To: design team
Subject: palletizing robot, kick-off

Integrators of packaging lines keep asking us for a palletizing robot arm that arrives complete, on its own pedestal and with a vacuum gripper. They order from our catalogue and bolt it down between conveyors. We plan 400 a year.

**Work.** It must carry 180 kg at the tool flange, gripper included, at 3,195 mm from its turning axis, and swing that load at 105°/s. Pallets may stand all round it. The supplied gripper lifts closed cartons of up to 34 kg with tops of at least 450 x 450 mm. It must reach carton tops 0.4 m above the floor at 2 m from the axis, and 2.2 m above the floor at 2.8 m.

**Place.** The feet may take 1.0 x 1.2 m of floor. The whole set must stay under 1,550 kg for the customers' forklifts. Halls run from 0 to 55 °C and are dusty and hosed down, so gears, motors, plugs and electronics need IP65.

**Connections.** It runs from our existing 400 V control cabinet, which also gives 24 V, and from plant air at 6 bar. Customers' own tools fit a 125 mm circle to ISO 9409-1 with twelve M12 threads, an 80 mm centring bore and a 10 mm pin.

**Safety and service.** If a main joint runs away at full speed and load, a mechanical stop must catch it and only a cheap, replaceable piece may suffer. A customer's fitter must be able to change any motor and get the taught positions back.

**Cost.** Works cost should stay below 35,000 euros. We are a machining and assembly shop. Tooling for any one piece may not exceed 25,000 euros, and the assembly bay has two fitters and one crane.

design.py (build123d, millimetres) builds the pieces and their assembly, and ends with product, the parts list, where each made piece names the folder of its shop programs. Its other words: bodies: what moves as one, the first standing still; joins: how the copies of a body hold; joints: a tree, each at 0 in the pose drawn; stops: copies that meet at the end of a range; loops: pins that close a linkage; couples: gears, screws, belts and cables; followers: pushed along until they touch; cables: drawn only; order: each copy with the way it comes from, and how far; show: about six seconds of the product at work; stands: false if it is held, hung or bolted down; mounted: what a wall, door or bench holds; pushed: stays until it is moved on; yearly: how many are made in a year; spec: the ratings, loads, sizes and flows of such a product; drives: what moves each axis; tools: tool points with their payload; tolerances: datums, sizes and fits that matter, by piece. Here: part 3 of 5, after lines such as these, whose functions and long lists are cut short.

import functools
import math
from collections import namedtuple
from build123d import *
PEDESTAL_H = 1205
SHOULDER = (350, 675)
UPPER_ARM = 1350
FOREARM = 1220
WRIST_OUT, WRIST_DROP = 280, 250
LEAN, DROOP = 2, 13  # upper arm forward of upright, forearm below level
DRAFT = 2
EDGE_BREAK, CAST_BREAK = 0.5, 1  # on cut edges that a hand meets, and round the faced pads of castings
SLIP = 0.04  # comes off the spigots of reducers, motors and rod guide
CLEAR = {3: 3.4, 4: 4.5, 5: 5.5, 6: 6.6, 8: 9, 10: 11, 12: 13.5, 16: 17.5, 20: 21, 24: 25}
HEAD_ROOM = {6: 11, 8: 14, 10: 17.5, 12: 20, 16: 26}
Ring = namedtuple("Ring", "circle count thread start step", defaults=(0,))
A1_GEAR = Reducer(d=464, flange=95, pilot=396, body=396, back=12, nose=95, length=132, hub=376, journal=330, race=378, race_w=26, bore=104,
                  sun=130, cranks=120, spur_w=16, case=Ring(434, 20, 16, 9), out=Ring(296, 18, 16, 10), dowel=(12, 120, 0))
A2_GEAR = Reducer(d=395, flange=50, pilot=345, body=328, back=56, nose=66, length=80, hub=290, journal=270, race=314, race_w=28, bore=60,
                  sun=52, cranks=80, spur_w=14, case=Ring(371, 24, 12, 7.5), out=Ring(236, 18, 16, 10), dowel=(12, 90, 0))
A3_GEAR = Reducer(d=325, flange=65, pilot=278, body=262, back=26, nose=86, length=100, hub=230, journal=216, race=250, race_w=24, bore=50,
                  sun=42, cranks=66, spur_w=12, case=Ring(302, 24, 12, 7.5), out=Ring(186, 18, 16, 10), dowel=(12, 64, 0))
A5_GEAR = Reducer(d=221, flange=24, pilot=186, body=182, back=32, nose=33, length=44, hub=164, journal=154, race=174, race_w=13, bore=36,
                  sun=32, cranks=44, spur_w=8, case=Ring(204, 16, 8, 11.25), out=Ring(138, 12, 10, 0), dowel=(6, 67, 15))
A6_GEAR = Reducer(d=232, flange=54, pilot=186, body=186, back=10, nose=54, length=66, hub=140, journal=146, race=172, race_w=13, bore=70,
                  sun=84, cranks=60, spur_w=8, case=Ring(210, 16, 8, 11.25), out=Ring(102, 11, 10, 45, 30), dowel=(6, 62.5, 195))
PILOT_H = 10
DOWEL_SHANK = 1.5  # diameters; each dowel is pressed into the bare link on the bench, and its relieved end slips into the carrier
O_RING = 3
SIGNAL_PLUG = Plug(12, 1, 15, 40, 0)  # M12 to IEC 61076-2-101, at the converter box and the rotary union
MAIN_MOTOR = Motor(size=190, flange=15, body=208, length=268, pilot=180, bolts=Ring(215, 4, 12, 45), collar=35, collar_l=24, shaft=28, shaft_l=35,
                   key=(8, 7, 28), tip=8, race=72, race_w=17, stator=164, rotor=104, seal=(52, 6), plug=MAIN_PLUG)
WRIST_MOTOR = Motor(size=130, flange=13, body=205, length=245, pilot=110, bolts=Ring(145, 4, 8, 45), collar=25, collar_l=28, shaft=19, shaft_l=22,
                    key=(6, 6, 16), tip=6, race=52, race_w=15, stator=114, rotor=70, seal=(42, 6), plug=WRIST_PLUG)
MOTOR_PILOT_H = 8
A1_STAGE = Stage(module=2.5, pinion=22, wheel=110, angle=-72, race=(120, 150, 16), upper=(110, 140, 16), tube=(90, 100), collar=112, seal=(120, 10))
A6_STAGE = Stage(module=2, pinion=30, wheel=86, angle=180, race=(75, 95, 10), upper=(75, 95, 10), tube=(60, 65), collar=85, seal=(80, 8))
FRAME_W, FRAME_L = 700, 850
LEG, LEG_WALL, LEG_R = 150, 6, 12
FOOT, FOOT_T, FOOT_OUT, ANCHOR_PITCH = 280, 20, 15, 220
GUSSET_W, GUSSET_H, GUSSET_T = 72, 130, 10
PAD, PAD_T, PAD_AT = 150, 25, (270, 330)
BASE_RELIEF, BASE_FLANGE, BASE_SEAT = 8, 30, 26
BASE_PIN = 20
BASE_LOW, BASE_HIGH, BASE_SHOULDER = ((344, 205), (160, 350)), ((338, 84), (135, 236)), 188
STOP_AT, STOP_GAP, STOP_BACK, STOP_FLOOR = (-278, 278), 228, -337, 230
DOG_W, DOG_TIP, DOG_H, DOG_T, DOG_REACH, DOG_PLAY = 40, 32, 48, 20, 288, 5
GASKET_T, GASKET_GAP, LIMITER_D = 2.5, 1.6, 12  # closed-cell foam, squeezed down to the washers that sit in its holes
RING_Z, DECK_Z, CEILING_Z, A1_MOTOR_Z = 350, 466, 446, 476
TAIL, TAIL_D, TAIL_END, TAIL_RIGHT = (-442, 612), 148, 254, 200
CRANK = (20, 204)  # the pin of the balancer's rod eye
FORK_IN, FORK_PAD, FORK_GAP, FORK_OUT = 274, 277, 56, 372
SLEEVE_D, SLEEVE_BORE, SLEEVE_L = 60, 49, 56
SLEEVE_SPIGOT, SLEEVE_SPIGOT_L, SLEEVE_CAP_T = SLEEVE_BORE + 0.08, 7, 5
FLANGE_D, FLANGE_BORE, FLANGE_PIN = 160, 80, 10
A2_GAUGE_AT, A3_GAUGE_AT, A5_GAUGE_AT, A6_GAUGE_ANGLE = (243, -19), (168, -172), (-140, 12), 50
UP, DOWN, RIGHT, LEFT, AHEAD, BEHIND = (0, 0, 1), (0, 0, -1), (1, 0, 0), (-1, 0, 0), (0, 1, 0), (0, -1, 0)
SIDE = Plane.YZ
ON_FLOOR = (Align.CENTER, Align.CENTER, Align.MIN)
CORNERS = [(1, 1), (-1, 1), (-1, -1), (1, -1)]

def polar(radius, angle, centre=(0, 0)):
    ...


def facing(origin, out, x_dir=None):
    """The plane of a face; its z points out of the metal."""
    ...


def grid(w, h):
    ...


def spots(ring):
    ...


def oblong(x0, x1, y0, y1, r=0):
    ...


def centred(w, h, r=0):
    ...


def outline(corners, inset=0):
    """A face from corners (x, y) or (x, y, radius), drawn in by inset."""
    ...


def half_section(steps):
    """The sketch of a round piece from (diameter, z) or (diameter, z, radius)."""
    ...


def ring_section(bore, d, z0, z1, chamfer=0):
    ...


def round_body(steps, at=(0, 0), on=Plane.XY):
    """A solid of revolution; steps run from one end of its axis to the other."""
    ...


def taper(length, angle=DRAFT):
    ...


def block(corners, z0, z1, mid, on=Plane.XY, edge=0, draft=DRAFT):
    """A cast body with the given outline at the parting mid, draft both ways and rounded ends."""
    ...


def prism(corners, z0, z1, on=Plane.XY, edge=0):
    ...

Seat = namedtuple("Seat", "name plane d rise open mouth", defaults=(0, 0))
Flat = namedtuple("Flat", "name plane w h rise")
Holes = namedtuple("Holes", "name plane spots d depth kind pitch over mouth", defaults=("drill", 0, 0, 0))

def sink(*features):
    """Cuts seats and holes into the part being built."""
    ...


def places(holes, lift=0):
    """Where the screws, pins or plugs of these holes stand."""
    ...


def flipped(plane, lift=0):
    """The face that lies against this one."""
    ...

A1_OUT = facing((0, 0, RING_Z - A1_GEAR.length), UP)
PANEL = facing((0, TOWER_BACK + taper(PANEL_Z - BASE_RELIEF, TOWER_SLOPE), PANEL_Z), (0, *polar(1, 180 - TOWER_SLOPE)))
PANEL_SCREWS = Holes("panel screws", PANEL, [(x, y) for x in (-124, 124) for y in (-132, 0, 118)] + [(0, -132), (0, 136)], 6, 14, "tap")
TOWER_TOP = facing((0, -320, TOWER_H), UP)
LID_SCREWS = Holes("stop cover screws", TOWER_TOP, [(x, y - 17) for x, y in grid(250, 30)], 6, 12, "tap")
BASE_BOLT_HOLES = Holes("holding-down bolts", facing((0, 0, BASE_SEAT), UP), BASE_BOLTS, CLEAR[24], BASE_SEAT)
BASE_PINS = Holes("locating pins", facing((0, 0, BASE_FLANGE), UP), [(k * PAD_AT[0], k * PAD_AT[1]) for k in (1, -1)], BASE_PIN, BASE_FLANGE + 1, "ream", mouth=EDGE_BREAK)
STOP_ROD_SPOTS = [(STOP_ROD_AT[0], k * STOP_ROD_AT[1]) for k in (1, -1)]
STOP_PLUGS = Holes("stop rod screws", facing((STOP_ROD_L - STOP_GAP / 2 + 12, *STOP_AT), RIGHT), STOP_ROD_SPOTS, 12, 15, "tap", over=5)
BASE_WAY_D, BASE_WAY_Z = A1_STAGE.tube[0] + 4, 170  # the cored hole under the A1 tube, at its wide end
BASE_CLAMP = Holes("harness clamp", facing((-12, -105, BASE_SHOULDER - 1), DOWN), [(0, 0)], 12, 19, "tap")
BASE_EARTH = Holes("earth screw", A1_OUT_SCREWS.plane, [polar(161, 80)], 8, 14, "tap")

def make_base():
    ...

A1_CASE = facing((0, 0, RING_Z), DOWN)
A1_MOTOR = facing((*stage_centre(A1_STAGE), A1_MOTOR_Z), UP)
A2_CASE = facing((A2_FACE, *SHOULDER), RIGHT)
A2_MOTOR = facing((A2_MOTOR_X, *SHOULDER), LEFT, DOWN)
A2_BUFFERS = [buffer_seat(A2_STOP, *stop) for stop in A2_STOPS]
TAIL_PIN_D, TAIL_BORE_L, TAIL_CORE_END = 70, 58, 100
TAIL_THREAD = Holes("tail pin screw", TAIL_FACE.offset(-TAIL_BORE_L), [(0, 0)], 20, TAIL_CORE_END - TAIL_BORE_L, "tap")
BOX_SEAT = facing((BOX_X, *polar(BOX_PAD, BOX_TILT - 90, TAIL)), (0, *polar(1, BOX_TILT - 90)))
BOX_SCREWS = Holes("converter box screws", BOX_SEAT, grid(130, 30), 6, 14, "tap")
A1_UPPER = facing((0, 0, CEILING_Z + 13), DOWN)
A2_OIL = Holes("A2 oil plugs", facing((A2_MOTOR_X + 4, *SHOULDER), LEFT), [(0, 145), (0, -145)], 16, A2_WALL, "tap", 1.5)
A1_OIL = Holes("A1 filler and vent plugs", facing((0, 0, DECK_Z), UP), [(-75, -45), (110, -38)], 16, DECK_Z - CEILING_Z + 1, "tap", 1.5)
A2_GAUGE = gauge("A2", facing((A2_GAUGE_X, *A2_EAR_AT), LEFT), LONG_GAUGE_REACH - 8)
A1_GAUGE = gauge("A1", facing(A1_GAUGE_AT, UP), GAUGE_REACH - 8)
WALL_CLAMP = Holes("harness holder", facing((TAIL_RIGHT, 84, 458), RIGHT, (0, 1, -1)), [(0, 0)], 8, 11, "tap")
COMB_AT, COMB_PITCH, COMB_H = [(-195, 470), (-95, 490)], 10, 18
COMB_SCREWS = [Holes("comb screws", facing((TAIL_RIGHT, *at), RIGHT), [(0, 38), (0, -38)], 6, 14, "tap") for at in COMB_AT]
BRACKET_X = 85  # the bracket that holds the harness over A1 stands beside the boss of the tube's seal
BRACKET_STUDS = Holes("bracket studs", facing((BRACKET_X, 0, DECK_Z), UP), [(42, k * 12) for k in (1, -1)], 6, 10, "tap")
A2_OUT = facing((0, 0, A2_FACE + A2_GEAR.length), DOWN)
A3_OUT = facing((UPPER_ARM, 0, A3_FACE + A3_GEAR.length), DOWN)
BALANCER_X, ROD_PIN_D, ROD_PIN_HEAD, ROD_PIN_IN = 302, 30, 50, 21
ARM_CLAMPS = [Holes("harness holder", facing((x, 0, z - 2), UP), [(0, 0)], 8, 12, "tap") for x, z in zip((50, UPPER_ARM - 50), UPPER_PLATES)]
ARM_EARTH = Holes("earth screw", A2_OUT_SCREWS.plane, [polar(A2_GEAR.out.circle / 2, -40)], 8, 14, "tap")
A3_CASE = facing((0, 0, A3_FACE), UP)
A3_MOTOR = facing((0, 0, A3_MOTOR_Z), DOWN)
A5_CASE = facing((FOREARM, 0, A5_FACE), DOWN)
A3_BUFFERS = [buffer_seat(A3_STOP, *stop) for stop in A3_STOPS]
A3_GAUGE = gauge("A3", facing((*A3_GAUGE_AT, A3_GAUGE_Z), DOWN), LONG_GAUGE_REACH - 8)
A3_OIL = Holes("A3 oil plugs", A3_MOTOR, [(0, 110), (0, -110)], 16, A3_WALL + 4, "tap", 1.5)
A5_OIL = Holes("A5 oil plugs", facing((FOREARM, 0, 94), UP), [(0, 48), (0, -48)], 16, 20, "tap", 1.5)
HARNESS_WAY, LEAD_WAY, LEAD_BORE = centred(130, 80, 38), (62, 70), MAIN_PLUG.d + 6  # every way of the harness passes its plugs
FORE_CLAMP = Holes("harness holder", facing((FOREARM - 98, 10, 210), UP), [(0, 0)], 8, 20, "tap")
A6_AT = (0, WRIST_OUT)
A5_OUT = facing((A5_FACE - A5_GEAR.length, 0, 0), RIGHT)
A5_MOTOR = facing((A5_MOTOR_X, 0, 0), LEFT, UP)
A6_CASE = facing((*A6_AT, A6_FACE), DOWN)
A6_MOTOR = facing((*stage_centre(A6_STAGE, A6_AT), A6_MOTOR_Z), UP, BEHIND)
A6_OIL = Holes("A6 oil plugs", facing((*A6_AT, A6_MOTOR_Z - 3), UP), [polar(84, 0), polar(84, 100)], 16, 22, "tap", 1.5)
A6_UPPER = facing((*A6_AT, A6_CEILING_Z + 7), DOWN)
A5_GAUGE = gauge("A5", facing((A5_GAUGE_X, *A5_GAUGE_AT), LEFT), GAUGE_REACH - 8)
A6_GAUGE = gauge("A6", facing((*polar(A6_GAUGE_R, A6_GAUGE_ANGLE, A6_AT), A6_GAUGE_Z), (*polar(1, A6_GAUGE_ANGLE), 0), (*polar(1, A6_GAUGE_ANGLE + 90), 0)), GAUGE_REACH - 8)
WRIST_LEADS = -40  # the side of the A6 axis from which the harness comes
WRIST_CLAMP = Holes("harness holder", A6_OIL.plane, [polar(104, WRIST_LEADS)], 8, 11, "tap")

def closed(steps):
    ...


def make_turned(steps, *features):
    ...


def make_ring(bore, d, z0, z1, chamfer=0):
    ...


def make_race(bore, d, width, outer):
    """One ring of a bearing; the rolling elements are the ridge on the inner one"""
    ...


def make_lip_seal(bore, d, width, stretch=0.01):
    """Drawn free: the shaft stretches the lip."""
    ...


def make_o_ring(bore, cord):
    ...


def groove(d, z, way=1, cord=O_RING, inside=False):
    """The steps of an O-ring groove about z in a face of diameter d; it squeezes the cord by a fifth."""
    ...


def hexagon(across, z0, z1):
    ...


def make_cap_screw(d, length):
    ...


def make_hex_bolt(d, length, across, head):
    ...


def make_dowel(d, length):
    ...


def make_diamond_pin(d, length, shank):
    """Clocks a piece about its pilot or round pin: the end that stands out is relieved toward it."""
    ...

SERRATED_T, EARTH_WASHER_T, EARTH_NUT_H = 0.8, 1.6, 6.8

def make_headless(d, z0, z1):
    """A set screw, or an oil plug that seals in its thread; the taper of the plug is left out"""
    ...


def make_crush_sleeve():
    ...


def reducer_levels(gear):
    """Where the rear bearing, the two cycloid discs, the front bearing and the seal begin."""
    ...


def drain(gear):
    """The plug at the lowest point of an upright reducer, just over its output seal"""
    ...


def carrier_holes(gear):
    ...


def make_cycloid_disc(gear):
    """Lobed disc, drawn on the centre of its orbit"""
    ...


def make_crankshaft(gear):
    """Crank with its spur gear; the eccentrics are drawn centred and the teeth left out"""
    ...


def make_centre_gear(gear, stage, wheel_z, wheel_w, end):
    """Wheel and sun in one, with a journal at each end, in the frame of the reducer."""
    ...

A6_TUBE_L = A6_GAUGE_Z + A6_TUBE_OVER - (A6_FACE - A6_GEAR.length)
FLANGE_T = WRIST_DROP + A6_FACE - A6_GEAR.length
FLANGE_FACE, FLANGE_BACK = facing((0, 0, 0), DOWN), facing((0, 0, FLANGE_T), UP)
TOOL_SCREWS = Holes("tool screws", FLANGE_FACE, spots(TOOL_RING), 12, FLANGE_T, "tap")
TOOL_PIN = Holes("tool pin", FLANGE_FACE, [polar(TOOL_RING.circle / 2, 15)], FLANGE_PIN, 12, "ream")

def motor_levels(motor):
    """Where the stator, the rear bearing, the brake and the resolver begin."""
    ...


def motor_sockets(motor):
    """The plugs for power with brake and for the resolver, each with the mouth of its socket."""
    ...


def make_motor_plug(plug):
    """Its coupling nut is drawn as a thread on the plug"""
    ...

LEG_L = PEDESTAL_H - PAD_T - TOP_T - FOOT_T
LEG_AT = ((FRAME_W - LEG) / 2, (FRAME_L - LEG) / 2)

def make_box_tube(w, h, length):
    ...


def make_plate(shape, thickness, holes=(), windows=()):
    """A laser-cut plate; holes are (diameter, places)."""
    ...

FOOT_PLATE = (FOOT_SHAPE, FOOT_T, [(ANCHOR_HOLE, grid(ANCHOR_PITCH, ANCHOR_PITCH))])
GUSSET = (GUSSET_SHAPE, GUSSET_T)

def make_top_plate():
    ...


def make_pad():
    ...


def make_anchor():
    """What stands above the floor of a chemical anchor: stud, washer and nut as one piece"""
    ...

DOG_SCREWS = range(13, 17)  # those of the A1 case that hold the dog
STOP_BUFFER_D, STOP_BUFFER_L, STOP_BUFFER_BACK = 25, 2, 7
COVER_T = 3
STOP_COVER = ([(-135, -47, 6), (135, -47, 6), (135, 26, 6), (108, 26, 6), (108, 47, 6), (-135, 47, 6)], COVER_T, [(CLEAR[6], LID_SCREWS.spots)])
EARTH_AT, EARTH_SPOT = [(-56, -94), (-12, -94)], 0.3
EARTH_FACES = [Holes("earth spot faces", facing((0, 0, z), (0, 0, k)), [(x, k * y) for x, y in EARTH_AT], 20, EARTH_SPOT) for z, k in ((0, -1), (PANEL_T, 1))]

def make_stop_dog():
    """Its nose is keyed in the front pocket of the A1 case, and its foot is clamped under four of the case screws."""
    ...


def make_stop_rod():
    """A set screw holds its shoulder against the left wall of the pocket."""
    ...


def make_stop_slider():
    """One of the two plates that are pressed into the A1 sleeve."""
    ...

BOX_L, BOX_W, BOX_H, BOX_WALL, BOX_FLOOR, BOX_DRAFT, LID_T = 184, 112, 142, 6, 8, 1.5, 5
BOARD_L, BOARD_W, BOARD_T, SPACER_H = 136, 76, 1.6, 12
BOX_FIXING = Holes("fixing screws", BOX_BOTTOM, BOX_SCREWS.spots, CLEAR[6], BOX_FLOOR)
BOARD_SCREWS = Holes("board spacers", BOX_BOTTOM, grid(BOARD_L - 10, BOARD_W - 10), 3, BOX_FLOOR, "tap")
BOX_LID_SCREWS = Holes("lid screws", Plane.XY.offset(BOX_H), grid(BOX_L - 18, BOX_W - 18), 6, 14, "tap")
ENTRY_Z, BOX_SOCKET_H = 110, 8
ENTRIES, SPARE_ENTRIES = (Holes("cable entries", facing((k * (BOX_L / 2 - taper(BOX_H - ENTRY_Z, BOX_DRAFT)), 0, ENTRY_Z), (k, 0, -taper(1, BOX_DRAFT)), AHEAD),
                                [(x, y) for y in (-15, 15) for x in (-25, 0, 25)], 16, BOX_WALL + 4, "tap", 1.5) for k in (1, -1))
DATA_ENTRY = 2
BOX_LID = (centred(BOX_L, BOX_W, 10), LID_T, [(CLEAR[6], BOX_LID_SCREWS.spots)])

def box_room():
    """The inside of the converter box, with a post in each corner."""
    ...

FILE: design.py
def box_casting():
    rim = prism(BOX_LID[0], BOX_H, BOX_H + 3) - prism(box_room(), BOX_H, BOX_H + 3)
    return block(BOX_LID[0], 0, BOX_H, BOX_H, edge=4, draft=BOX_DRAFT) - block(box_room(), BOX_FLOOR, BOX_H, BOX_H, draft=BOX_DRAFT) + rim


def make_converter_box():
    with BuildPart() as box:
        add(box_casting())
        split(bisect_by=Plane.XY.offset(BOX_H), keep=Keep.BOTTOM)
        sink(BOX_FIXING, BOARD_SCREWS, BOX_LID_SCREWS, ENTRIES, SPARE_ENTRIES)
    return box.part


def make_converter_board():
    """Reads the five resolvers and motor temperatures"""
    return make_plate(centred(BOARD_L, BOARD_W), BOARD_T, [(3.2, BOARD_SCREWS.spots)])


def make_spacer():
    with BuildPart() as spacer:
        hexagon(5.5, 0, SPACER_H)
        revolve(ring_section(0, 3, -6, 0), Axis.Z)
        revolve(ring_section(0, 3, SPACER_H - 8, SPACER_H), Axis.Z, mode=Mode.SUBTRACT)
    return spacer.part


def make_box_socket():
    """Its short leads stay in the box, plugged to the board."""
    with BuildPart() as socket:
        revolve(ring_section(0, 16, -8, BOX_SOCKET_H), Axis.Z)
        hexagon(20, 0, 5)
        with Locations((0, 0, BOX_SOCKET_H)):
            Hole(SIGNAL_PLUG.thread / 2, 12)
    return socket.part


def make_blanking_plug():
    with BuildPart() as plug:
        revolve(half_section([(0, -8), (16, -8), (16, 12, 3), (0, 12)]), Axis.Z)
        hexagon(20, 0, 5)
    return plug.part


HOLDER_H, HOLDER_BORE = 45, 54


def make_harness_holder():
    """A hinged ring on a stud, without its rubber liner; the harness runs along x"""
    with BuildPart() as holder:
        revolve(half_section([(0, -9), (8, -9), (8, 0), (18, 0), (18, 16), (0, 16)]), Axis.Z)
        with BuildSketch(SIDE):
            with Locations((0, HOLDER_H)):
                Circle(HOLDER_BORE / 2 + 6)
                Circle(HOLDER_BORE / 2, mode=Mode.SUBTRACT)
        extrude(amount=10, both=True)
    return holder.part


COMB_WAYS = [((2.5 - k) * COMB_PITCH, COMB_H / 2) for k in range(6)]


def make_lead_comb():
    """Grips six leads side by side, which run along x; both halves as one piece"""
    with BuildPart() as comb:
        extrude(outline(centred(16, 92, 3)), COMB_H)
        with Locations(*COMB_SCREWS[0].spots):
            Hole(CLEAR[6] / 2)
        with Locations(SIDE), Locations(*COMB_WAYS):
            Hole(4)
    return comb.part


# The leads that cross A1: diameter, and place about the axis. In the arm the resolver leads join them, and the thin ones give way.
LEADS = {"A1": (16, polar(18, 214)), "A2": (16, polar(18, 156)), "A3": (16, (0, 0)), "A5": (10, polar(14, 0)), "A6": (10, polar(14, 52)), "air": (10, polar(14, 104)),
         "tool": (6, polar(14, 256)), "earth": (5, polar(14, 285)), "data": (8, polar(14, 318))}
ARM_LANES = {"tool": polar(14, 154), "earth": polar(21, 230), "A3 signal": polar(14, 204), "A5 signal": polar(14, 255), "A6 signal": polar(14, 308)}
# The clamps on both sides of A1: from the shoulder to the middle of the ring, the stud's length, and the angle at which the insert lies
Grip = namedtuple("Grip", "reach stud insert")
BASE_GRIP, TURNTABLE_GRIP = Grip(102, 16, -55), Grip(BRACKET_X, 24, -90)
CLAMP_D, CLAMP_W, BASE_CLAMP_TURN = 88, 20, 45
BRACKET_T, BRACKET_R, BRACKET_W, BRACKET_FOOT, BRACKET_H, BRACKET_CORNER = 6, 10, 44, 54, 100, 8
BRACKET_EYE = Holes("clamp stud", facing((0, 0, 80), LEFT), [(0, 0)], CLEAR[12], BRACKET_T)
BRACKET_HOLES = Holes("bracket studs", Plane.XY.offset(BRACKET_T), BRACKET_STUDS.spots, CLEAR[6], BRACKET_T)
BRACKET_STUD_IN, BRACKET_STUD_L = 7.5, 16


def make_harness_clamp(grip):
    """Grips each lead that crosses A1, so that neither weight nor twist reaches a plug; ring and rubber insert as one piece"""
    stem = grip.reach - CLAMP_D / 2 + 3
    with BuildPart() as clamp:
        revolve(half_section([(0, -grip.stud), (12, -grip.stud), (12, 0), (CLAMP_W - 1, 0), (CLAMP_W - 1, stem), (0, stem)]), Axis.Z)
        with BuildSketch(Plane.XZ):
            with Locations(Pos(0, grip.reach) * Rot(0, 0, grip.insert)):
                Circle(CLAMP_D / 2)
                for d, at in LEADS.values():
                    with Locations(at):
                        Circle(d / 2, mode=Mode.SUBTRACT)
        extrude(amount=CLAMP_W / 2, both=True)
    return clamp.part


def make_clamp_bracket():
    """Stands on the turntable's deck and holds its clamp on the A1 axis"""
    side = [(0, BRACKET_H), (0, 0, BRACKET_R + BRACKET_T), (BRACKET_FOOT, 0), (BRACKET_FOOT, BRACKET_T), (BRACKET_T, BRACKET_T, BRACKET_R), (BRACKET_T, BRACKET_H)]
    with BuildPart() as bracket:
        extrude(Plane.XZ * outline(side), BRACKET_W / 2, both=True)
        fillet(bracket.edges().filter_by(Axis.Z).group_by(Axis.X)[-1] + bracket.edges().filter_by(Axis.X).group_by(Axis.Z)[-1], BRACKET_CORNER)
        sink(BRACKET_EYE, BRACKET_HOLES)
    return bracket.part


def make_lead_clamp():
    """Holds the lead of a gripper that is fed outside the wrist."""
    with BuildPart() as clamp:
        revolve(ring_section(0, 8, -13, 0), Axis.Z)
        add(prism(centred(42, 30, 3), 0, 36))
        add(round_body([(16, -20), (16, 20)], (0, 18), Plane.XZ), mode=Mode.SUBTRACT)
    return clamp.part


def make_grommet(opening, height, draft=DRAFT):
    """A rubber strip that lines an opening where the harness passes"""
    with BuildPart() as grommet:
        for wall, mode in ((0, Mode.ADD), (4, Mode.SUBTRACT)):
            loft([Pos(0, 0, z) * outline(opening, wall + taper(z, draft)) for z in (0, height)], ruled=True, mode=mode)
    return grommet.part


def make_lead_grommet():
    d, widest = LEAD_WAY
    return make_turned([(LEAD_BORE, 24), *((d - 2 * taper(widest - z), z) for z in (24, 50)), (LEAD_BORE, 50)])


def make_base_grommet():
    """Keeps the hanging harness off the cast edge under the A1 tube"""
    low, high = ((BASE_WAY_D - 2 * taper(z - BASE_WAY_Z), z) for z in (BASE_SHOULDER - 5, BASE_SHOULDER + 24))
    return make_turned([(low[0] - 8, low[1], 3), low, high, (high[0] - 8, high[1], 3)])


# ---------------------------------------------------------------- counterbalance: z from its pivot toward the upper arm

# Filled to 100 bar with the upper arm upright, it rests at 151 bar at full reach and carries 6,800 of the 10,500 N m there; A2 is left with 3,800 N m at most.
# A fast stroke reaches 178 bar, and 199 bar (46 kN) at 55 C. It is built for 210 bar, and its bursting disc opens at 275.
BORE, BARREL_OD, ROD_D = 63, 76, 32
EYE_D, EYE_W, EYE_FLAT = 124, 84, 47
TAIL_RACE, ROD_RACE = (40, 80, 28), (30, 62, 25)  # sealed spherical roller bearings BS2-2208 and BS2-2206
HEAD_AT, HEAD_W, HEAD_L, HEAD_T, HEAD_BORE = 400, 96, 256, 50, 66
VESSEL_AT, VESSEL_STUD, OIL_WAY_Z = 104, 14, 19
PISTON_L, PISTON_BACK = 54, 515  # its rear face lies so far behind the rod eye
ROD_EYE_D, ROD_EYE_W, ROD_EYE_NECK = 90, 40, 84
ROD_THREAD, ROD_PITCH, ROD_THREAD_L = 24, 2, 34  # drawn against the shoulders of the rod with 300 N m, which gives 62 kN, and set with thread locker
ROD_L = PISTON_BACK - PISTON_L - ROD_EYE_NECK

EYE_OUTSIDE = [(EYE_D - 6, -EYE_W / 2), (EYE_D, 3 - EYE_W / 2), (EYE_D, EYE_W / 2 - 3), (EYE_D - 6, EYE_W / 2)]
EYE_INSIDE = [(70, -EYE_W / 2), (70, -TAIL_RACE[2] / 2), (TAIL_RACE[1], -TAIL_RACE[2] / 2), (TAIL_RACE[1], EYE_W / 2 - 1), (TAIL_RACE[1] + 2, EYE_W / 2)]
# The barrel is centred by a spigot at each end and bevelled for its welds; it is honed, and the head is bored, after welding.
BARREL_L, BARREL_SPIGOT, SPIGOT_L, RUN_OUT = HEAD_AT - EYE_FLAT, 72, 4, BORE + 1
BARREL_OUTSIDE = [(BARREL_OD - 8, 0), (BARREL_OD, 4), (BARREL_OD, BARREL_L - 2), (BARREL_SPIGOT - SLIP, BARREL_L), (BARREL_SPIGOT - SLIP, BARREL_L + SPIGOT_L)]
BARREL_INSIDE = [(RUN_OUT, 0), (RUN_OUT, 22), (BORE, 24), (BORE, BARREL_L - 2), (HEAD_BORE + 0.6, BARREL_L + SPIGOT_L)]  # its mouth leads the piston seal in at 17 degrees
EYE_SEAT = Flat("barrel seat", facing((EYE_FLAT, 0, 0), RIGHT), EYE_W + 2, EYE_W + 2, EYE_D / 2 - EYE_FLAT)
EYE_SPIGOT = RUN_OUT - 0.1
CAP_SCREWS = Holes("cap screws", Plane.XY.offset(EYE_W / 2), spots(Ring(100, 4, 6, 45)), 6, 14, "tap")
CAP_T, CAP_SPIGOT = 6, (EYE_W - TAIL_RACE[2]) / 2 - 0.3
CAP_OUTSIDE = [(TAIL_RACE[1] - 2, -CAP_SPIGOT), (TAIL_RACE[1] - 0.2, 1 - CAP_SPIGOT), (TAIL_RACE[1] - 0.2, 0), (116, 0), (116, CAP_T - 2), (112, CAP_T)]
CAP_INSIDE = [(70, -CAP_SPIGOT), (70, 0)]
CAP_HOLES = Holes("cap screws", Plane.XY.offset(CAP_T), CAP_SCREWS.spots, CLEAR[6], CAP_T)
PIN_SHOULDER = BALANCER_X - TAIL_END - TAIL_RACE[2] / 2
# The tail pin is shrunk into the turntable, and one long M20 clamps its collar with 170 kN, so that this lifts at 3.1 kN m; the counterbalance gives 2.2.
# The screw's washer bears on the end of the pin, and only keeps the bearing on.
PIN_END, PIN_IN, TAIL_SPIGOT, TAIL_WASHER_T = PIN_SHOULDER + TAIL_RACE[2] + 0.1, TAIL_BORE_L - 2, TAIL_PIN_D + 0.08, 5
TAIL_PIN = [(TAIL_PIN_D - 2, -PIN_IN), (TAIL_SPIGOT, 2 - PIN_IN), (TAIL_SPIGOT, 0), (88, 0), (88, 4), (64, 4), (64, PIN_SHOULDER - 12), (48, PIN_SHOULDER - 4), (48, PIN_SHOULDER),
            (TAIL_RACE[0], PIN_SHOULDER), (TAIL_RACE[0], PIN_END - 1), (TAIL_RACE[0] - 2, PIN_END)]
# One long screw draws the stepped rod pin into the fork, and clamps inner ring and spacer between its shoulder and the faced pad.
ROD_SPACER_L = BALANCER_X - ROD_RACE[2] / 2 - FORK_PAD
ROD_PIN_TIP, ROD_PIN_TOP, ROD_SHOULDER = 2 - ROD_PIN_IN - ROD_SPACER_L - ROD_RACE[2], FORK_OUT + 4 - BALANCER_X - ROD_RACE[2] / 2, 37
ROD_PIN = [(ROD_PIN_D - 4, ROD_PIN_TIP), (ROD_PIN_D - 0.02, ROD_PIN_TIP + 3), (ROD_PIN_D - 0.02, 0), (ROD_SHOULDER, 0), (ROD_SHOULDER, 9), (ROD_PIN_HEAD - SLIP, 15),
           (ROD_PIN_HEAD - SLIP, ROD_PIN_TOP - 1), (ROD_PIN_HEAD - 2, ROD_PIN_TOP)]
ROD_SPACER = [(ROD_SHOULDER - 2, 0), (ROD_SHOULDER, 1), (ROD_SHOULDER, 8.5), (46, 8.5), (46, 10), (ROD_SHOULDER, ROD_SPACER_L)]  # its collar keeps it captive behind the lip of the rod eye
ROD_SPACER_BORE = ROD_PIN_D + 0.2
HEAD_FRONT = Plane.XY.offset(HEAD_T)
HEAD_SEAT = Seat("gland bore", Plane.XY, HEAD_BORE, HEAD_T, 0, HEAD_T)
HEAD_RECESS = Seat("barrel recess", facing((0, 0, SPIGOT_L), DOWN), BARREL_SPIGOT, SPIGOT_L, HEAD_BORE - 2, SPIGOT_L)
GLAND_SCREWS = Holes("gland screws", HEAD_FRONT, spots(Ring(82, 6, 8, 30)), 8, 18, "tap")
SPOT_DEPTH, PORT_SEAL_T, PORT_SEAL_D = 0.5, 1.5, {10: 16, 16: 24, 20: 28}  # every port has a spot face and a bonded seal
VESSEL_PORTS = Holes("accumulator ports", facing((0, 0, SPOT_DEPTH), DOWN), [(0, VESSEL_AT), (0, -VESSEL_AT)], 20, 22, "tap", 1.5)
END_PORTS = [Holes(name, facing((0, k * (HEAD_L / 2 - SPOT_DEPTH), OIL_WAY_Z), (0, k, 0)), [(0, 0)], 16, 13, "tap", 1.5) for name, k in (("bursting disc port", -1), ("fill port", 1))]
OIL_WAYS = [Holes("oil way", port.plane, [(0, 0)], 10, (HEAD_L - HEAD_BORE) / 2 + 3) for port in END_PORTS]
GAUGE_PORT = Holes("gauge port", facing((HEAD_W / 2 - SPOT_DEPTH, -64, OIL_WAY_Z), RIGHT), [(0, 0)], 10, 14, "tap", 1)
GAUGE_WAY = Holes("gauge way", GAUGE_PORT.plane, [(0, 0)], 5, HEAD_W / 2)
PORTS = [VESSEL_PORTS, *END_PORTS, GAUGE_PORT]
SPOT_FACES = [Holes(f"spot face of {port.name}", port.plane.offset(SPOT_DEPTH), port.spots, PORT_SEAL_D[port.d] + 1, SPOT_DEPTH) for port in PORTS]
GLAND_T = 15
GLAND_OUTSIDE = [(HEAD_BORE - 2, -22), (HEAD_BORE - SLIP, -20), (HEAD_BORE - SLIP, 0), (HEAD_W, 0), (HEAD_W, GLAND_T - 1), (HEAD_W - 2, GLAND_T)]
# Piston and rod run on guide bands, with no metal on metal. Grooves are (face, floor, from, to); those of the seals follow ISO 7425 and ISO 5597.
BAND_T, BAND_W, GLIDE_W, GLIDE_T, U_CUP = 1.5, 9.7, 4.2, 5.5, (ROD_D, 40, 6)
GUIDE_BORE, PISTON_D = ROD_D + 0.4, BORE - 0.5
GLAND_GROOVE = groove(HEAD_BORE - SLIP, -12)
ROD_GROOVES = [(GUIDE_BORE, floor, z, z + width) for floor, z, width in ((ROD_D + 2 * BAND_T, -20, BAND_W), (ROD_D + 2 * GLIDE_T, -8, GLIDE_W), (U_CUP[1], 0, U_CUP[2] + 0.3))]
WIPER = (ROD_D, 42, 5)
WIPER_SEAT = [(WIPER[1], GLAND_T), (WIPER[1], GLAND_T - WIPER[2])]
GLAND_HOLES = Holes("gland screws", Plane.XY.offset(GLAND_T), GLAND_SCREWS.spots, CLEAR[8], GLAND_T)
PISTON_OUTSIDE = [(BORE - 2, 0), (PISTON_D, 2), (PISTON_D, PISTON_L - 2), (BORE - 2, PISTON_L)]
PISTON_GROOVES = [(PISTON_D, BORE - 2 * depth, PISTON_L / 2 + z - width / 2, PISTON_L / 2 + z + width / 2)
                  for depth, z, width in ((BAND_T, -16, BAND_W), (GLIDE_T, 0, GLIDE_W), (BAND_T, 16, BAND_W))]
ROD_END = [(ROD_THREAD - 4, -ROD_THREAD_L), (ROD_THREAD, 2 - ROD_THREAD_L), (ROD_THREAD, -6), (20, -6), (20, 0), (ROD_D - 2, 0), (ROD_D - 0.06, 3)]
ROD_EYE_SHAPE = [(ROD_EYE_D / 2, ROD_EYE_D / 2, ROD_EYE_D / 2), (-24, ROD_EYE_D / 2, 40), (-50, 22, 20), (-ROD_EYE_NECK, 22, 2), (-ROD_EYE_NECK, -22, 2), (-50, -22, 20),
                 (-24, -ROD_EYE_D / 2, 40), (ROD_EYE_D / 2, -ROD_EYE_D / 2, ROD_EYE_D / 2)]
ROD_EYE_SEATS = [Seat("lip bore", Plane.XY.offset(-ROD_EYE_W / 2), ROD_SHOULDER + 2, ROD_EYE_W),
                 Seat("shoulder bore", Plane.XY.offset(2.5 - ROD_EYE_W / 2), 54, ROD_EYE_W - 2.5, ROD_SHOULDER + 2),
                 Seat("bearing seat", Plane.XY.offset(-ROD_RACE[2] / 2), ROD_RACE[1], (ROD_EYE_W + ROD_RACE[2]) / 2, 54, (ROD_EYE_W + ROD_RACE[2]) / 2)]
CLIP_GROOVE = Seat("circlip groove", Plane.XY.offset(ROD_RACE[2] / 2), ROD_RACE[1] + 3, 2.15)
ROD_EYE_THREAD = Holes("rod thread", facing((-ROD_EYE_NECK, 0, 0), LEFT), [(0, 0)], ROD_THREAD, ROD_THREAD_L + 5, "tap", ROD_PITCH)
PISTON_THREAD = Holes("rod thread", Plane.XY.offset(PISTON_L), [(0, 0)], ROD_THREAD, ROD_THREAD_L + 4, "tap", ROD_PITCH)  # blind, so that no oil passes the seal by it
# The rod is held by two flats next to the rod eye, where no seal runs, and the piston is turned by a pin spanner.
ROD_ACROSS, ROD_FLAT_L = 27, 16
ROD_FLATS = [Flat("spanner flat", facing((k * ROD_ACROSS / 2, 0, ROD_L - 6 - ROD_FLAT_L / 2), (k, 0, 0)), ROD_D, ROD_FLAT_L, (ROD_D - ROD_ACROSS) / 2) for k in (1, -1)]
SPANNER_HOLES = Holes("pin spanner", facing((0, 0, 0), DOWN), [(22, 0), (-22, 0)], 8, 10)
BREATHER = Holes("breather", facing((0, BARREL_OD / 2, 16), AHEAD), [(0, 0)], 10, 7, "tap", 1)  # on the underside


def grease_way(plane, wall):
    """The thread of a nipple, and the way on to the groove in a bearing's outer ring."""
    return [Holes("grease nipple", plane, [(0, 0)], 6, 8, "tap", over=1), Holes("grease way", plane, [(0, 0)], 5, wall + 1)]


EYE_GREASE = grease_way(facing((0, -EYE_D / 2, 0), BEHIND), (EYE_D - TAIL_RACE[1]) / 2)
ROD_EYE_GREASE = grease_way(facing((*polar(49.5, 228), 0), (*polar(1, 228), 0)), 49.5 - ROD_RACE[1] / 2)


def make_balancer_eye():
    with BuildPart() as eye:
        revolve(half_section(EYE_OUTSIDE + EYE_INSIDE[::-1]), Axis.Z)
        sink(EYE_SEAT, CAP_SCREWS, *EYE_GREASE)
        with BuildSketch(EYE_SEAT.plane):
            Circle(EYE_SPIGOT / 2)
        extrude(amount=SPIGOT_L)
    return eye.part


def make_balancer_cap():
    return make_turned([*CAP_OUTSIDE, (0, CAP_T), (0, CAP_INSIDE[-1][1]), *CAP_INSIDE[::-1]], CAP_HOLES)


def make_tail_pin():
    return make_turned([(CLEAR[TAIL_THREAD.d], -PIN_IN), *TAIL_PIN, (CLEAR[TAIL_THREAD.d], PIN_END)])


def make_rod_pin():
    return make_turned([(CLEAR[12], ROD_PIN_TIP), *ROD_PIN, (CLEAR[12], ROD_PIN_TOP)])


def make_rod_spacer():
    return make_turned([(ROD_SPACER_BORE, 0), *ROD_SPACER, (ROD_SPACER_BORE, ROD_SPACER_L)])


def make_balancer_barrel():
    return make_turned(BARREL_OUTSIDE + BARREL_INSIDE[::-1], BREATHER)


def make_balancer_head():
    """Joins the rod side of the cylinder to both accumulators."""
    with BuildPart() as head:
        Box(HEAD_W, HEAD_L, HEAD_T, align=ON_FLOOR)
        sink(HEAD_SEAT, HEAD_RECESS, GLAND_SCREWS, *SPOT_FACES, *PORTS, *OIL_WAYS, GAUGE_WAY)
    return head.part


def grooved(grooves):
    return [step for face, floor, z0, z1 in grooves for step in ((face, z0), (floor, z0), (floor, z1), (face, z1))]


def make_rod_guide():
    return make_turned([*GLAND_OUTSIDE[:2], *GLAND_GROOVE, *GLAND_OUTSIDE[2:], *WIPER_SEAT, (GUIDE_BORE, WIPER_SEAT[1][1]), *grooved(ROD_GROOVES)[::-1],
                        (GUIDE_BORE, GLAND_OUTSIDE[0][1])], GLAND_HOLES)


def make_piston():
    return make_turned(closed([*PISTON_OUTSIDE[:2], *grooved(PISTON_GROOVES), *PISTON_OUTSIDE[2:]]), PISTON_THREAD, SPANNER_HOLES)


def make_guide_band(floor, face):
    """A strip with a cut, laid round in its groove."""
    with BuildPart() as band:
        revolve(ring_section(floor, face, 0.1, BAND_W - 0.1), Axis.Z, 355)
    return band.part


def make_glide_ring(floor, face):
    """A polyurethane ring on its O-ring, as one piece and drawn free, with its edge 0.6 into what it seals"""
    out = math.copysign(1, face - floor)
    return make_turned([(floor, 0.3), (face - out, 0.3), (face + 1.2 * out, 1.3), (face + 1.2 * out, GLIDE_W - 1.3), (face - out, GLIDE_W - 0.3), (floor, GLIDE_W - 0.3)])


def make_port_seal(d):
    return make_ring(d + 0.7, PORT_SEAL_D[d], 0, PORT_SEAL_T)


def make_piston_rod():
    return make_turned(closed(ROD_END + [(d, ROD_L - z) for d, z in ROD_END[::-1]]), *ROD_FLATS)


def make_rod_eye():
    with BuildPart() as eye:
        extrude(outline(ROD_EYE_SHAPE), ROD_EYE_W / 2, both=True)
        sink(*ROD_EYE_SEATS, CLIP_GROOVE, ROD_EYE_THREAD, *ROD_EYE_GREASE)
    return eye.part


def make_accumulator():
    with BuildPart() as vessel:
        revolve(half_section([(0, -VESSEL_STUD), (20, -VESSEL_STUD), (20, 0), (32, 0), (32, 16), (60, 16), (124, 50, 50), (124, 126, 50), (60, 160), (30, 160), (30, 176, 3), (0, 176)]), Axis.Z)
        hexagon(41, 0, 14)
    return vessel.part


def make_breather():
    """Keeps dust and water out of the air behind the piston"""
    with BuildPart() as breather:
        revolve(half_section([(6, -6), (10, -6), (10, 0), (12, 0), (12, 8), (22, 8), (22, 22, 4), (0, 22), (0, 18), (6, 18)]), Axis.Z)
        hexagon(14, 0, 6)
        add(round_body([(4, -12), (4, 12)], (0, 13), SIDE), mode=Mode.SUBTRACT)
    return breather.part


def make_pressure_gauge():
    return make_turned([(0, -10), (10, -10), (10, 0), (18, 0), (18, 10), (52, 10, 3), (52, 34), (46, 34), (46, 32), (0, 32)])


def make_end_fitting(height):
    """The fill valve, or the plug that holds the bursting disc."""
    with BuildPart() as fitting:
        revolve(half_section([(0, -12), (16, -12), (16, height, 2), (6, height), (6, height - 6), (0, height - 6)]), Axis.Z)
        hexagon(24, 0, 8)
    return fitting.part


# ---------------------------------------------------------------- vacuum gripper: from the middle of the flange face

# At 0.6 bar of vacuum the 54 cells hold 2,400 N: 2.3 times what a carton of 34 kg needs while A1 swings it at full speed and reach.
# An uncovered cell leaks 5 l/min through its restrictor. Suction stays on without current, and a non-return valve holds it without air.
# End caps, hangers and ports are set in sealant.
ADAPTER_W, ADAPTER_L, ADAPTER_T, ADAPTER_SPIGOT, ADAPTER_PILOT = 146, 240, 16, 4, FLANGE_BORE - 0.1
ADAPTER_WAY = Holes("hose gland", Plane.XY.offset(ADAPTER_SPIGOT), [(0, 0)], 32, ADAPTER_T + ADAPTER_SPIGOT, "tap", 1.5)
HOSE_GLAND_L, AIR_WAY, TOOL_WAY = 30, 5, -6
BEAM, BEAM_L, BEAM_Y, SLOT_DEPTH = 40, 376, 100, 10
BAR_W, BAR_H, BAR_L, BAR_X = 110, 46, 340, 150
POST_D, POST_H, POST_X = 24, 78, 22
CAP_PLATE_T, FOAM_T, CHECK_VALVE_H = 20, 20, 20
CELL, CELL_PITCH, RESTRICTOR = (25, 31, 6), (33, 39), 0.8
BAR_TOP = -ADAPTER_T - BEAM - POST_H
ADAPTER_HOLES = Holes("tool screws", Plane.XY, TOOL_SCREWS.spots, CLEAR[12], ADAPTER_T)
ADAPTER_PIN = Holes("tool pin", Plane.XY, [(x, -y) for x, y in TOOL_PIN.spots], FLANGE_PIN, ADAPTER_T, "ream")
BEAM_THREADS = Holes("beam screws", Plane.XY, grid(110, 2 * BEAM_Y), 8, ADAPTER_T, "tap")
POST_XS = [i * BAR_X + k * POST_X for i in (-1, 1) for k in (-1, 1)]
BEAM_HOLES = Holes("screws", Plane.XY.offset(BEAM / 2), [(x, 0) for x in POST_XS + [x for x, _ in BEAM_THREADS.spots[:2]]], CLEAR[8], BEAM)
HANGER_HEADS = Holes("hanger screw heads", BEAM_HOLES.plane, BEAM_HOLES.spots[:4], HEAD_ROOM[8], SLOT_DEPTH)
BEAM_HEADS = Holes("beam screw heads", flipped(BEAM_HOLES.plane, -BEAM), BEAM_HOLES.spots[4:], HEAD_ROOM[8], SLOT_DEPTH)
VALVE_SCREWS = Holes("valve screws", facing((0, 10, 0), AHEAD), [(-22, 0), (22, 0)], 5, 20, "tap")
BAR_ROOM = oblong(-BAR_W / 2 + 13, BAR_W / 2 - 13, 5 - BAR_H, -12, 4)
BAR_SHAPE = [(k * x, y) for k in (1, -1) for x, y in [(BAR_W / 2, -BAR_H), (BAR_W / 2, -27), (BAR_W / 2 - 5, -27), (BAR_W / 2 - 5, -19), (BAR_W / 2, -19), (BAR_W / 2, 0)][::k]]
BAR_ENDS = [Holes("end cap screws", facing((0, k * BAR_L / 2, -BAR_H / 2), (0, k, 0)), grid(BAR_W - 14, BAR_H - 16), 5, 14, "tap") for k in (1, -1)]
POST_THREADS = Holes("posts", Plane.XY, grid(2 * POST_X, 2 * BEAM_Y), 10, 12, "tap")
EJECTOR_PORT = Holes("ejector", Plane.XY, [(0, 0)], 16, 12, "tap", 1.5)
SWITCH_PORT = Holes("vacuum switch", Plane.XY, [(0, 150)], 10, 12, "tap", 1)
BLOW_OFF_PORT = Holes("blow-off", Plane.XY, [(0, -150)], 10, 12, "tap", 1)
SUCTION = Holes("restrictors", facing((0, 0, -BAR_H), DOWN), [(CELL_PITCH[0] * i, CELL_PITCH[1] * j) for i in range(-1, 2) for j in range(-4, 5)], RESTRICTOR, 5)
END_CAP_HOLES = Holes("screws", Plane.XY.offset(CAP_PLATE_T), BAR_ENDS[0].spots, CLEAR[5], CAP_PLATE_T)
FOAM = (centred(BAR_W, BAR_L + 2 * CAP_PLATE_T, 4), FOAM_T, [], [[(x + u, y + v, r) for u, v, r in centred(*CELL)] for x, y in SUCTION.spots])
POST = [(8, -11), (10, -10), (10, -3), (7.6, -3), (7.6, 0), (POST_D - 1, 0), (POST_D, 0.5), (POST_D, POST_H - 0.5), (POST_D - 1, POST_H)]
POST_THREAD = Holes("beam screw", Plane.XY.offset(POST_H), [(0, 0)], 8, 20, "tap")


def make_adapter_plate():
    with BuildPart() as plate:
        extrude(outline(centred(ADAPTER_W, ADAPTER_L)), -ADAPTER_T)
        Cylinder(ADAPTER_PILOT / 2, ADAPTER_SPIGOT, align=ON_FLOOR)
        sink(ADAPTER_WAY, ADAPTER_HOLES, ADAPTER_PIN, BEAM_THREADS)
    return plate.part


def beam_shape():
    """A 40 x 40 profile with a T-slot in each side."""
    h = BEAM / 2
    half = [(h - SLOT_DEPTH, 5), (h - 7, 9), (h - 4, 9), (h - 4, 4), (h - EDGE_BREAK, 4), (h, 4 + EDGE_BREAK), (h, h - 2)]
    side = [(x, -y) for x, y in half[::-1]] + half
    return [(c * x - s * y, s * x + c * y) for c, s in ((1, 0), (0, 1), (-1, 0), (0, -1)) for x, y in side]


def make_cross_beam():
    with BuildPart() as beam:
        extrude(SIDE * outline(beam_shape()), BEAM_L / 2, both=True)
        chamfer(beam.faces().filter_by(Axis.X).edges(), EDGE_BREAK)
        sink(BEAM_HOLES, HANGER_HEADS, BEAM_HEADS, VALVE_SCREWS)
    return beam.part


def make_suction_bar():
    with BuildPart() as bar:
        with BuildSketch(Plane.XZ):
            add(outline(BAR_SHAPE))
            add(outline(BAR_ROOM), mode=Mode.SUBTRACT)
        extrude(amount=BAR_L / 2, both=True)
        sink(*BAR_ENDS, POST_THREADS, EJECTOR_PORT, SWITCH_PORT, BLOW_OFF_PORT, SUCTION)
    return bar.part


def make_end_cap():
    with BuildPart() as cap:
        Box(BAR_W, BAR_H, CAP_PLATE_T, align=ON_FLOOR)
        sink(END_CAP_HOLES)
    return cap.part


def make_post():
    return make_turned(closed(POST), POST_THREAD)


def make_check_valve():
    with BuildPart() as valve:
        revolve(ring_section(0, 16, -10, 0), Axis.Z)
        hexagon(24, 0, CHECK_VALVE_H)
        with Locations((0, 0, CHECK_VALVE_H)):
            CounterBoreHole(5, 8, 12)
    return valve.part


def make_push_in_fitting():
    with BuildPart() as fitting:
        revolve(half_section([(0, -8), (10, -8), (10, 0), (13, 0), (13, 20, 1), (0, 20)]), Axis.Z)
        hexagon(14, 0, 6)
    return fitting.part


def make_hose_gland():
    """Grips hose and tool cable where they leave the A6 tube, so that no pull reaches the rotary union"""
    with BuildPart() as gland:
        revolve(half_section([(0, -10), (ADAPTER_WAY.d, -10), (ADAPTER_WAY.d, 0), (35, 0), (35, HOSE_GLAND_L, 5), (0, HOSE_GLAND_L)]), Axis.Z)
        hexagon(36, 0, 6)
        for lead, y in (("air", AIR_WAY), ("tool", TOOL_WAY)):
            with Locations((0, -y)):
                Hole(LEADS[lead][0] / 2)
    return gland.part


def make_ejector():
    with BuildPart() as ejector:
        revolve(half_section([(0, -10), (16, -10), (16, 0), (26, 0), (26, 8), (0, 8)]), Axis.Z)
        add(prism(centred(44, 100, 6), 8, 58, edge=3))
        add(round_body([(34, 58), (34, 100, 5)], (0, 0)))  # silencer
    return ejector.part


VALVE_T = 24


def make_valve():
    with BuildPart() as valve:
        extrude(outline(centred(64, 36, 3)), VALVE_T)
        add(prism(oblong(32, 78, -15, 15, 3), 1, VALVE_T + 6))  # coil
        with Locations(*VALVE_SCREWS.spots):
            Hole(CLEAR[5] / 2)
    return valve.part


def make_vacuum_switch():
    with BuildPart() as switch:
        revolve(half_section([(0, -9), (10, -9), (10, 0), (16, 0), (16, 14), (0, 14)]), Axis.Z)
        add(prism(centred(30, 30, 3), 14, 50))
    return switch.part


# ---------------------------------------------------------------- where everything stands

TURN_OVER = Rot(180, 0, 0)
BASE = Pos(0, 0, PEDESTAL_H)
UPPER = BASE * Plane((0, *SHOULDER), x_dir=(0, *polar(1, 90 - LEAN)), z_dir=RIGHT).location
FORE = UPPER * Pos(UPPER_ARM, 0, 0) * Rot(0, 0, LEAN - 90 - DROOP)
WRIST = Pos((FORE * Pos(FOREARM, 0, 0)).position)
TOOL = WRIST * Pos(*A6_AT, -WRIST_DROP)
PIVOT, ROD_EYE_AT = (BASE * Pos(BALANCER_X, *TAIL)).position, (UPPER * Pos(*CRANK, BALANCER_X)).position
STROKE_WAY = (ROD_EYE_AT - PIVOT).normalized()
CYLINDER, ROD = (Plane(p, x_dir=RIGHT, z_dir=STROKE_WAY).location for p in (PIVOT, ROD_EYE_AT))
EYE, ROD_EYE = (Plane(p, x_dir=STROKE_WAY, z_dir=RIGHT).location for p in (PIVOT, ROD_EYE_AT))
HEAD = CYLINDER * Pos(0, 0, HEAD_AT)
PANEL_AT = BASE * PANEL.offset(GASKET_GAP).location
BOX = BASE * BOX_SEAT.offset(GASKET_GAP).location
SQUEEZED = Pos(0, 0, (GASKET_GAP - GASKET_T) / 2)
LEGS = [Pos(i * LEG_AT[0], j * LEG_AT[1], FOOT_T) for i, j in CORNERS]
FEET = [Pos(i * (LEG_AT[0] + FOOT_OUT), j * (LEG_AT[1] + FOOT_OUT)) for i, j in CORNERS]
RAIL_Z = FOOT_T + LEG_L - LEG / 2
BEAMS = [TOOL * Rot(0, 0, a) * Pos(0, BEAM_Y, -ADAPTER_T - BEAM / 2) for a in (0, 180)]
BARS = [TOOL * Rot(0, 0, a) * Pos(BAR_X, 0, BAR_TOP) for a in (0, 180)]

# Each axis: its reducer and motor, where case, carrier and motor stand, and the bodies that carry these three.
Drive = namedtuple("Drive", "gear motor stage ratio case carrier seat bodies")


def carrier_place(link, seat, gear):
    return link * flipped(seat, gear.length).location

A1 = Drive(A1_GEAR, MAIN_MOTOR, A1_STAGE, 42, BASE * A1_CASE.location, carrier_place(BASE, A1_OUT, A1_GEAR), BASE * A1_MOTOR.location, ("turntable", "base", "turntable"))
A2 = Drive(A2_GEAR, MAIN_MOTOR, None, 250, BASE * A2_CASE.location, carrier_place(UPPER, A2_OUT, A2_GEAR), BASE * A2_MOTOR.location, ("turntable", "upper arm", "turntable"))
A3 = Drive(A3_GEAR, MAIN_MOTOR, None, 220, FORE * A3_CASE.location, carrier_place(UPPER, A3_OUT, A3_GEAR), FORE * A3_MOTOR.location, ("forearm", "upper arm", "forearm"))
A5 = Drive(A5_GEAR, WRIST_MOTOR, None, 130, FORE * A5_CASE.location, carrier_place(WRIST, A5_OUT, A5_GEAR), WRIST * A5_MOTOR.location, ("forearm", "wrist", "wrist"))
A6 = Drive(A6_GEAR, WRIST_MOTOR, A6_STAGE, 36, WRIST * A6_CASE.location, carrier_place(TOOL, FLANGE_BACK, A6_GEAR), WRIST * A6_MOTOR.location, ("wrist", "flange", "wrist"))
DRIVES = {"A1": A1, "A2": A2, "A3": A3, "A5": A5, "A6": A6}
MAIN, SMALL = (A1, A2, A3), (A5, A6)


def rotor_place(drive):
    """A pinion stands with a gap toward its centre gear."""
    return Pos(drive.seat.position) * Rot(0, 0, drive.stage.angle + 180 / drive.stage.pinion) if drive.stage else drive.seat


def on_shaft(drive, lift=0):
    return rotor_place(drive) * TURN_OVER * Pos(0, 0, drive.motor.collar_l + lift)


def each(where, piece, frame=Pos()):
    return [frame * place * piece for place in where]


def screws(frame, holes, length, grip=0, d=None):
    return each(places(holes, grip), make_cap_screw(d or holes.d, length), frame)


def case_screws(drive, length, pick=None, grip=0):
    where = [Pos(x, y, drive.gear.flange + grip) for k, (x, y) in enumerate(spots(drive.gear.case)) if pick is None or k in pick]
    return each(where, make_cap_screw(drive.gear.case.thread, length), drive.case)


def motor_plugs(drives, which):
    sockets = [motor_sockets(a.motor)[which] for a in drives]
    return each([a.seat * socket for a, (_, socket) in zip(drives, sockets)], make_motor_plug(sockets[0][0]))


def shaft_seals(drives):
    motor = drives[0].motor
    return each([a.seat * Pos(0, 0, -MOTOR_PILOT_H) for a in drives], make_lip_seal(motor.collar, *motor.seal))


def motor_screws(drives, length):
    motor = drives[0].motor
    return each([a.seat * Pos(x, y, motor.flange) for a in drives for x, y in spots(motor.bolts)], make_cap_screw(motor.bolts.thread, length))


def main_bearings(drive, outer):
    levels = reducer_levels(drive.gear)
    return each([Pos(0, 0, levels[0]), Pos(0, 0, levels[3])], make_race(drive.gear.journal, drive.gear.race, drive.gear.race_w, outer), drive.case)


def output_seal(drive):
    z = reducer_levels(drive.gear)[4]
    return drive.case * Pos(0, 0, z + 1) * make_lip_seal(drive.gear.journal, drive.gear.race, drive.gear.nose - z - 1)


def discs(drive):
    return each([Pos(0, 0, z + 0.5) for z in reducer_levels(drive.gear)[1:3]], make_cycloid_disc(drive.gear), drive.carrier)


def crankshafts(drive):
    return each([Pos(*polar(drive.gear.cranks, 120 * k)) for k in range(3)], make_crankshaft(drive.gear), drive.carrier)


def seated_o_ring(d):
    return make_o_ring(d - SLIP - 1.6 * O_RING, O_RING)


def case_o_ring(drive):
    return drive.case * Pos(0, 0, -PILOT_H / 2) * seated_o_ring(drive.gear.pilot)


def dowel_place(drive):
    holes = carrier_holes(drive.gear)[1]
    return drive.carrier * places(holes, DOWEL_SHANK * holes.d)[0] * Rot(0, 0, drive.gear.dowel[2]) * TURN_OVER


def centre_gear(drive, width, shoulder):
    foot = drive.case.position.Z - on_shaft(drive, drive.motor.shaft_l).position.Z
    return drive.case * Rot(0, 0, -drive.stage.angle) * make_centre_gear(drive.gear, drive.stage, foot - width, width, drive.case.position.Z - shoulder.position.Z)


def centre_bearing(drive, outer):
    return drive.case * Pos(0, 0, -drive.gear.back) * make_race(*drive.stage.race, outer)


def motor_bearings(drives, outer):
    motor = drives[0].motor
    return each([a.seat * Pos(0, 0, z) for a in drives for z in (0, motor_levels(motor)[1] + 4)], make_race(motor.collar, motor.race, motor.race_w, outer))


def make_brake(motor):
    z = motor_levels(motor)[2]
    return make_turned([(motor.race, z), (motor.stator - 16, z), (motor.stator - 16, z + 32), (motor.collar + 1, z + 32), (motor.collar + 1, z + 2), (motor.race, z + 2)])


def make_resolver(motor):
    return make_ring(21, 52, motor_levels(motor)[3], motor_levels(motor)[3] + 19)


WASHER_T = 4
OIL_PLUGS = [frame * p for frame, holes in ((BASE, A1_OIL), (BASE, A2_OIL), (FORE, A3_OIL), (FORE, A5_OIL), (WRIST, A6_OIL), (A1.case, drain(A1_GEAR)), (A6.case, drain(A6_GEAR)))
             for p in places(holes)]
GAUGES = [frame * holes[0].plane.location for frame, holes in ((BASE, A1_GAUGE), (WRIST, A5_GAUGE), (WRIST, A6_GAUGE))]
LONG_GAUGES = [frame * holes[0].plane.location for frame, holes in ((BASE, A2_GAUGE), (FORE, A3_GAUGE))]
BUFFERS = [FORE * seat.plane.location for seat in A3_BUFFERS]
SLIDER = BASE * Pos(0, *STOP_AT) * SIDE.location
SLEEVES = [SLIDER * Pos(0, 0, -SLEEVE_L / 2), *(BASE * places(seat, SLEEVE_CAP_T)[0] for seat in A2_BUFFERS)]
SLEEVE_ENDS = [Pos(), Pos(0, 0, SLEEVE_L) * TURN_OVER]
HOLDERS = [BASE * places(WALL_CLAMP)[0], *(UPPER * places(h)[0] for h in ARM_CLAMPS), WRIST * places(WRIST_CLAMP)[0] * Rot(0, 0, 180 + WRIST_LEADS), FORE * places(FORE_CLAMP)[0]]
BRACKET = BASE * BRACKET_STUDS.plane.location
BASE_CLAMP_AT, TURNTABLE_CLAMP_AT = BASE * BASE_CLAMP.plane.location * Rot(0, 0, -BASE_CLAMP_TURN), BRACKET * BRACKET_EYE.plane.location
COMBS = [BASE * holes.plane.location for holes in COMB_SCREWS]
BOX_SOCKETS = [BOX * p for p in places(ENTRIES)]
RESOLVER_SOCKETS = BOX_SOCKETS[:DATA_ENTRY] + BOX_SOCKETS[DATA_ENTRY + 1:]
EARTH_POINTS = [*(PANEL_AT * p * Rot(0, 0, -125) for p in places(EARTH_FACES[0], -EARTH_SPOT)), BASE * places(BASE_EARTH)[0] * Rot(0, 0, 260), UPPER * places(ARM_EARTH)[0] * Rot(0, 0, -40)]
EARTH_SEATS = [PANEL_AT * p for p in places(EARTH_FACES[1], -EARTH_SPOT)]
INCOMING_EARTH = [EARTH_SEATS[1] * Pos(0, 0, SERRATED_T + EARTH_NUT_H + k * EARTH_WASHER_T) for k in range(3)]
EARTH_NUTS = [*EARTH_SEATS, INCOMING_EARTH[2]]
LIMITERS = [frame * p for frame, holes in ((BASE, PANEL_SCREWS), (BASE, BOX_SCREWS), (BOX, BOX_LID_SCREWS)) for p in places(holes)]
NIPPLES = [EYE * EYE_GREASE[0].plane.location, ROD_EYE * ROD_EYE_GREASE[0].plane.location]
ROUND_PIN, FLAT_PIN = (BASE * Pos(p.position) * Rot(0, 0, -math.degrees(math.atan2(PAD_AT[1], PAD_AT[0]))) for p in places(BASE_PINS, -BASE_FLANGE - PAD_T))
A1_SHOULDER, A6_SHOULDER = BASE * A1_UPPER.location, WRIST * A6_UPPER.location
A1_TUBE, A6_TUBE = BASE * A1_OUT.location, TOOL * FLANGE_BACK.location * Rot(0, 0, A6_GAUGE_ANGLE)
UNION = TOOL * Pos(0, 0, FLANGE_T + A6_TUBE_L)
GUIDE, PISTON = HEAD * HEAD_FRONT.location, ROD * Pos(0, 0, -PISTON_BACK)

if __name__ == "__main__":
    assembly = Compound(children=[
        *each(FEET, make_plate(*FOOT_PLATE)),  # Foot plate
        *each([leg * Rot(0, 0, 90 - 90 * j) for leg, (_, j) in zip(LEGS, CORNERS)], make_box_tube(LEG, LEG, LEG_L)),  # Pedestal post
        *each([leg * Rot(0, 0, a) * Pos(LEG / 2, GUSSET_T / 2) * Rot(90, 0, 0) for leg, (i, j) in zip(LEGS, CORNERS) for a in (90 - 90 * i, 90 * j)], make_plate(*GUSSET)),  # Gusset
        *each([Pos(k * LEG_AT[0], FRAME_L / 2 - LEG, RAIL_Z) * Rot(90, 0, 0) for k in (1, -1)], make_box_tube(LEG, LEG, FRAME_L - 2 * LEG)),  # Long rail
        *each([Pos(LEG - FRAME_W / 2, k * LEG_AT[1], RAIL_Z) * SIDE.location for k in (1, -1)], make_box_tube(LEG, LEG, FRAME_W - 2 * LEG)),  # Short rail
        Pos(0, 0, FOOT_T + LEG_L) * make_top_plate(),  # Top plate-1
        *each([Pos(i * PAD_AT[0], j * PAD_AT[1], PEDESTAL_H - PAD_T) * Rot(0, 0, 45 - 45 * i * j) for i, j in CORNERS], make_pad()),  # Mounting pad
        *each([foot * Pos(x, y, FOOT_T) for foot in FEET for x, y in grid(ANCHOR_PITCH, ANCHOR_PITCH)], make_anchor()),  # Floor anchor

        BASE * make_base(),  # Base-1
        ROUND_PIN * make_dowel(BASE_PIN, 50),  # Base pin-1
        FLAT_PIN * make_diamond_pin(BASE_PIN, 50, PAD_T),  # Flat-sided base pin-1
        *each(places(BASE_BOLT_HOLES), make_ring(25, 44, 0, WASHER_T), BASE),  # Base washer
        *each(places(BASE_BOLT_HOLES, WASHER_T), make_hex_bolt(24, 55, 36, 15), BASE),  # Base bolt
        *each([Pos(*at, -STOP_GAP / 2) for at in STOP_ROD_SPOTS], make_stop_rod(), SLIDER),  # Stop rod
        *each(places(STOP_PLUGS), make_headless(12, -12, 0), BASE),  # Stop rod screw
        *each(SLEEVE_ENDS, make_stop_slider(), SLEEVES[0]),  # Stop slider
        *each(SLEEVES, make_crush_sleeve()),  # Crush sleeve
        *each([end * Pos(-STOP_BUFFER_BACK, 0, -STOP_GAP / 2) for end in (Pos(), TURN_OVER)], make_ring(0, STOP_BUFFER_D, 0, STOP_BUFFER_L), SLIDER),  # A1 buffer
        BASE * TOWER_TOP.location * make_plate(*STOP_COVER),  # Stop cover-1
        *screws(BASE, LID_SCREWS, 12, COVER_T),  # Stop cover screw
        BASE * Pos(0, 0, RING_Z - A1_GEAR.flange) * Rot(0, 0, 90) * make_stop_dog(),  # Stop dog-1
        *case_screws(A1, 140, DOG_SCREWS, DOG_T),  # Stop dog screw
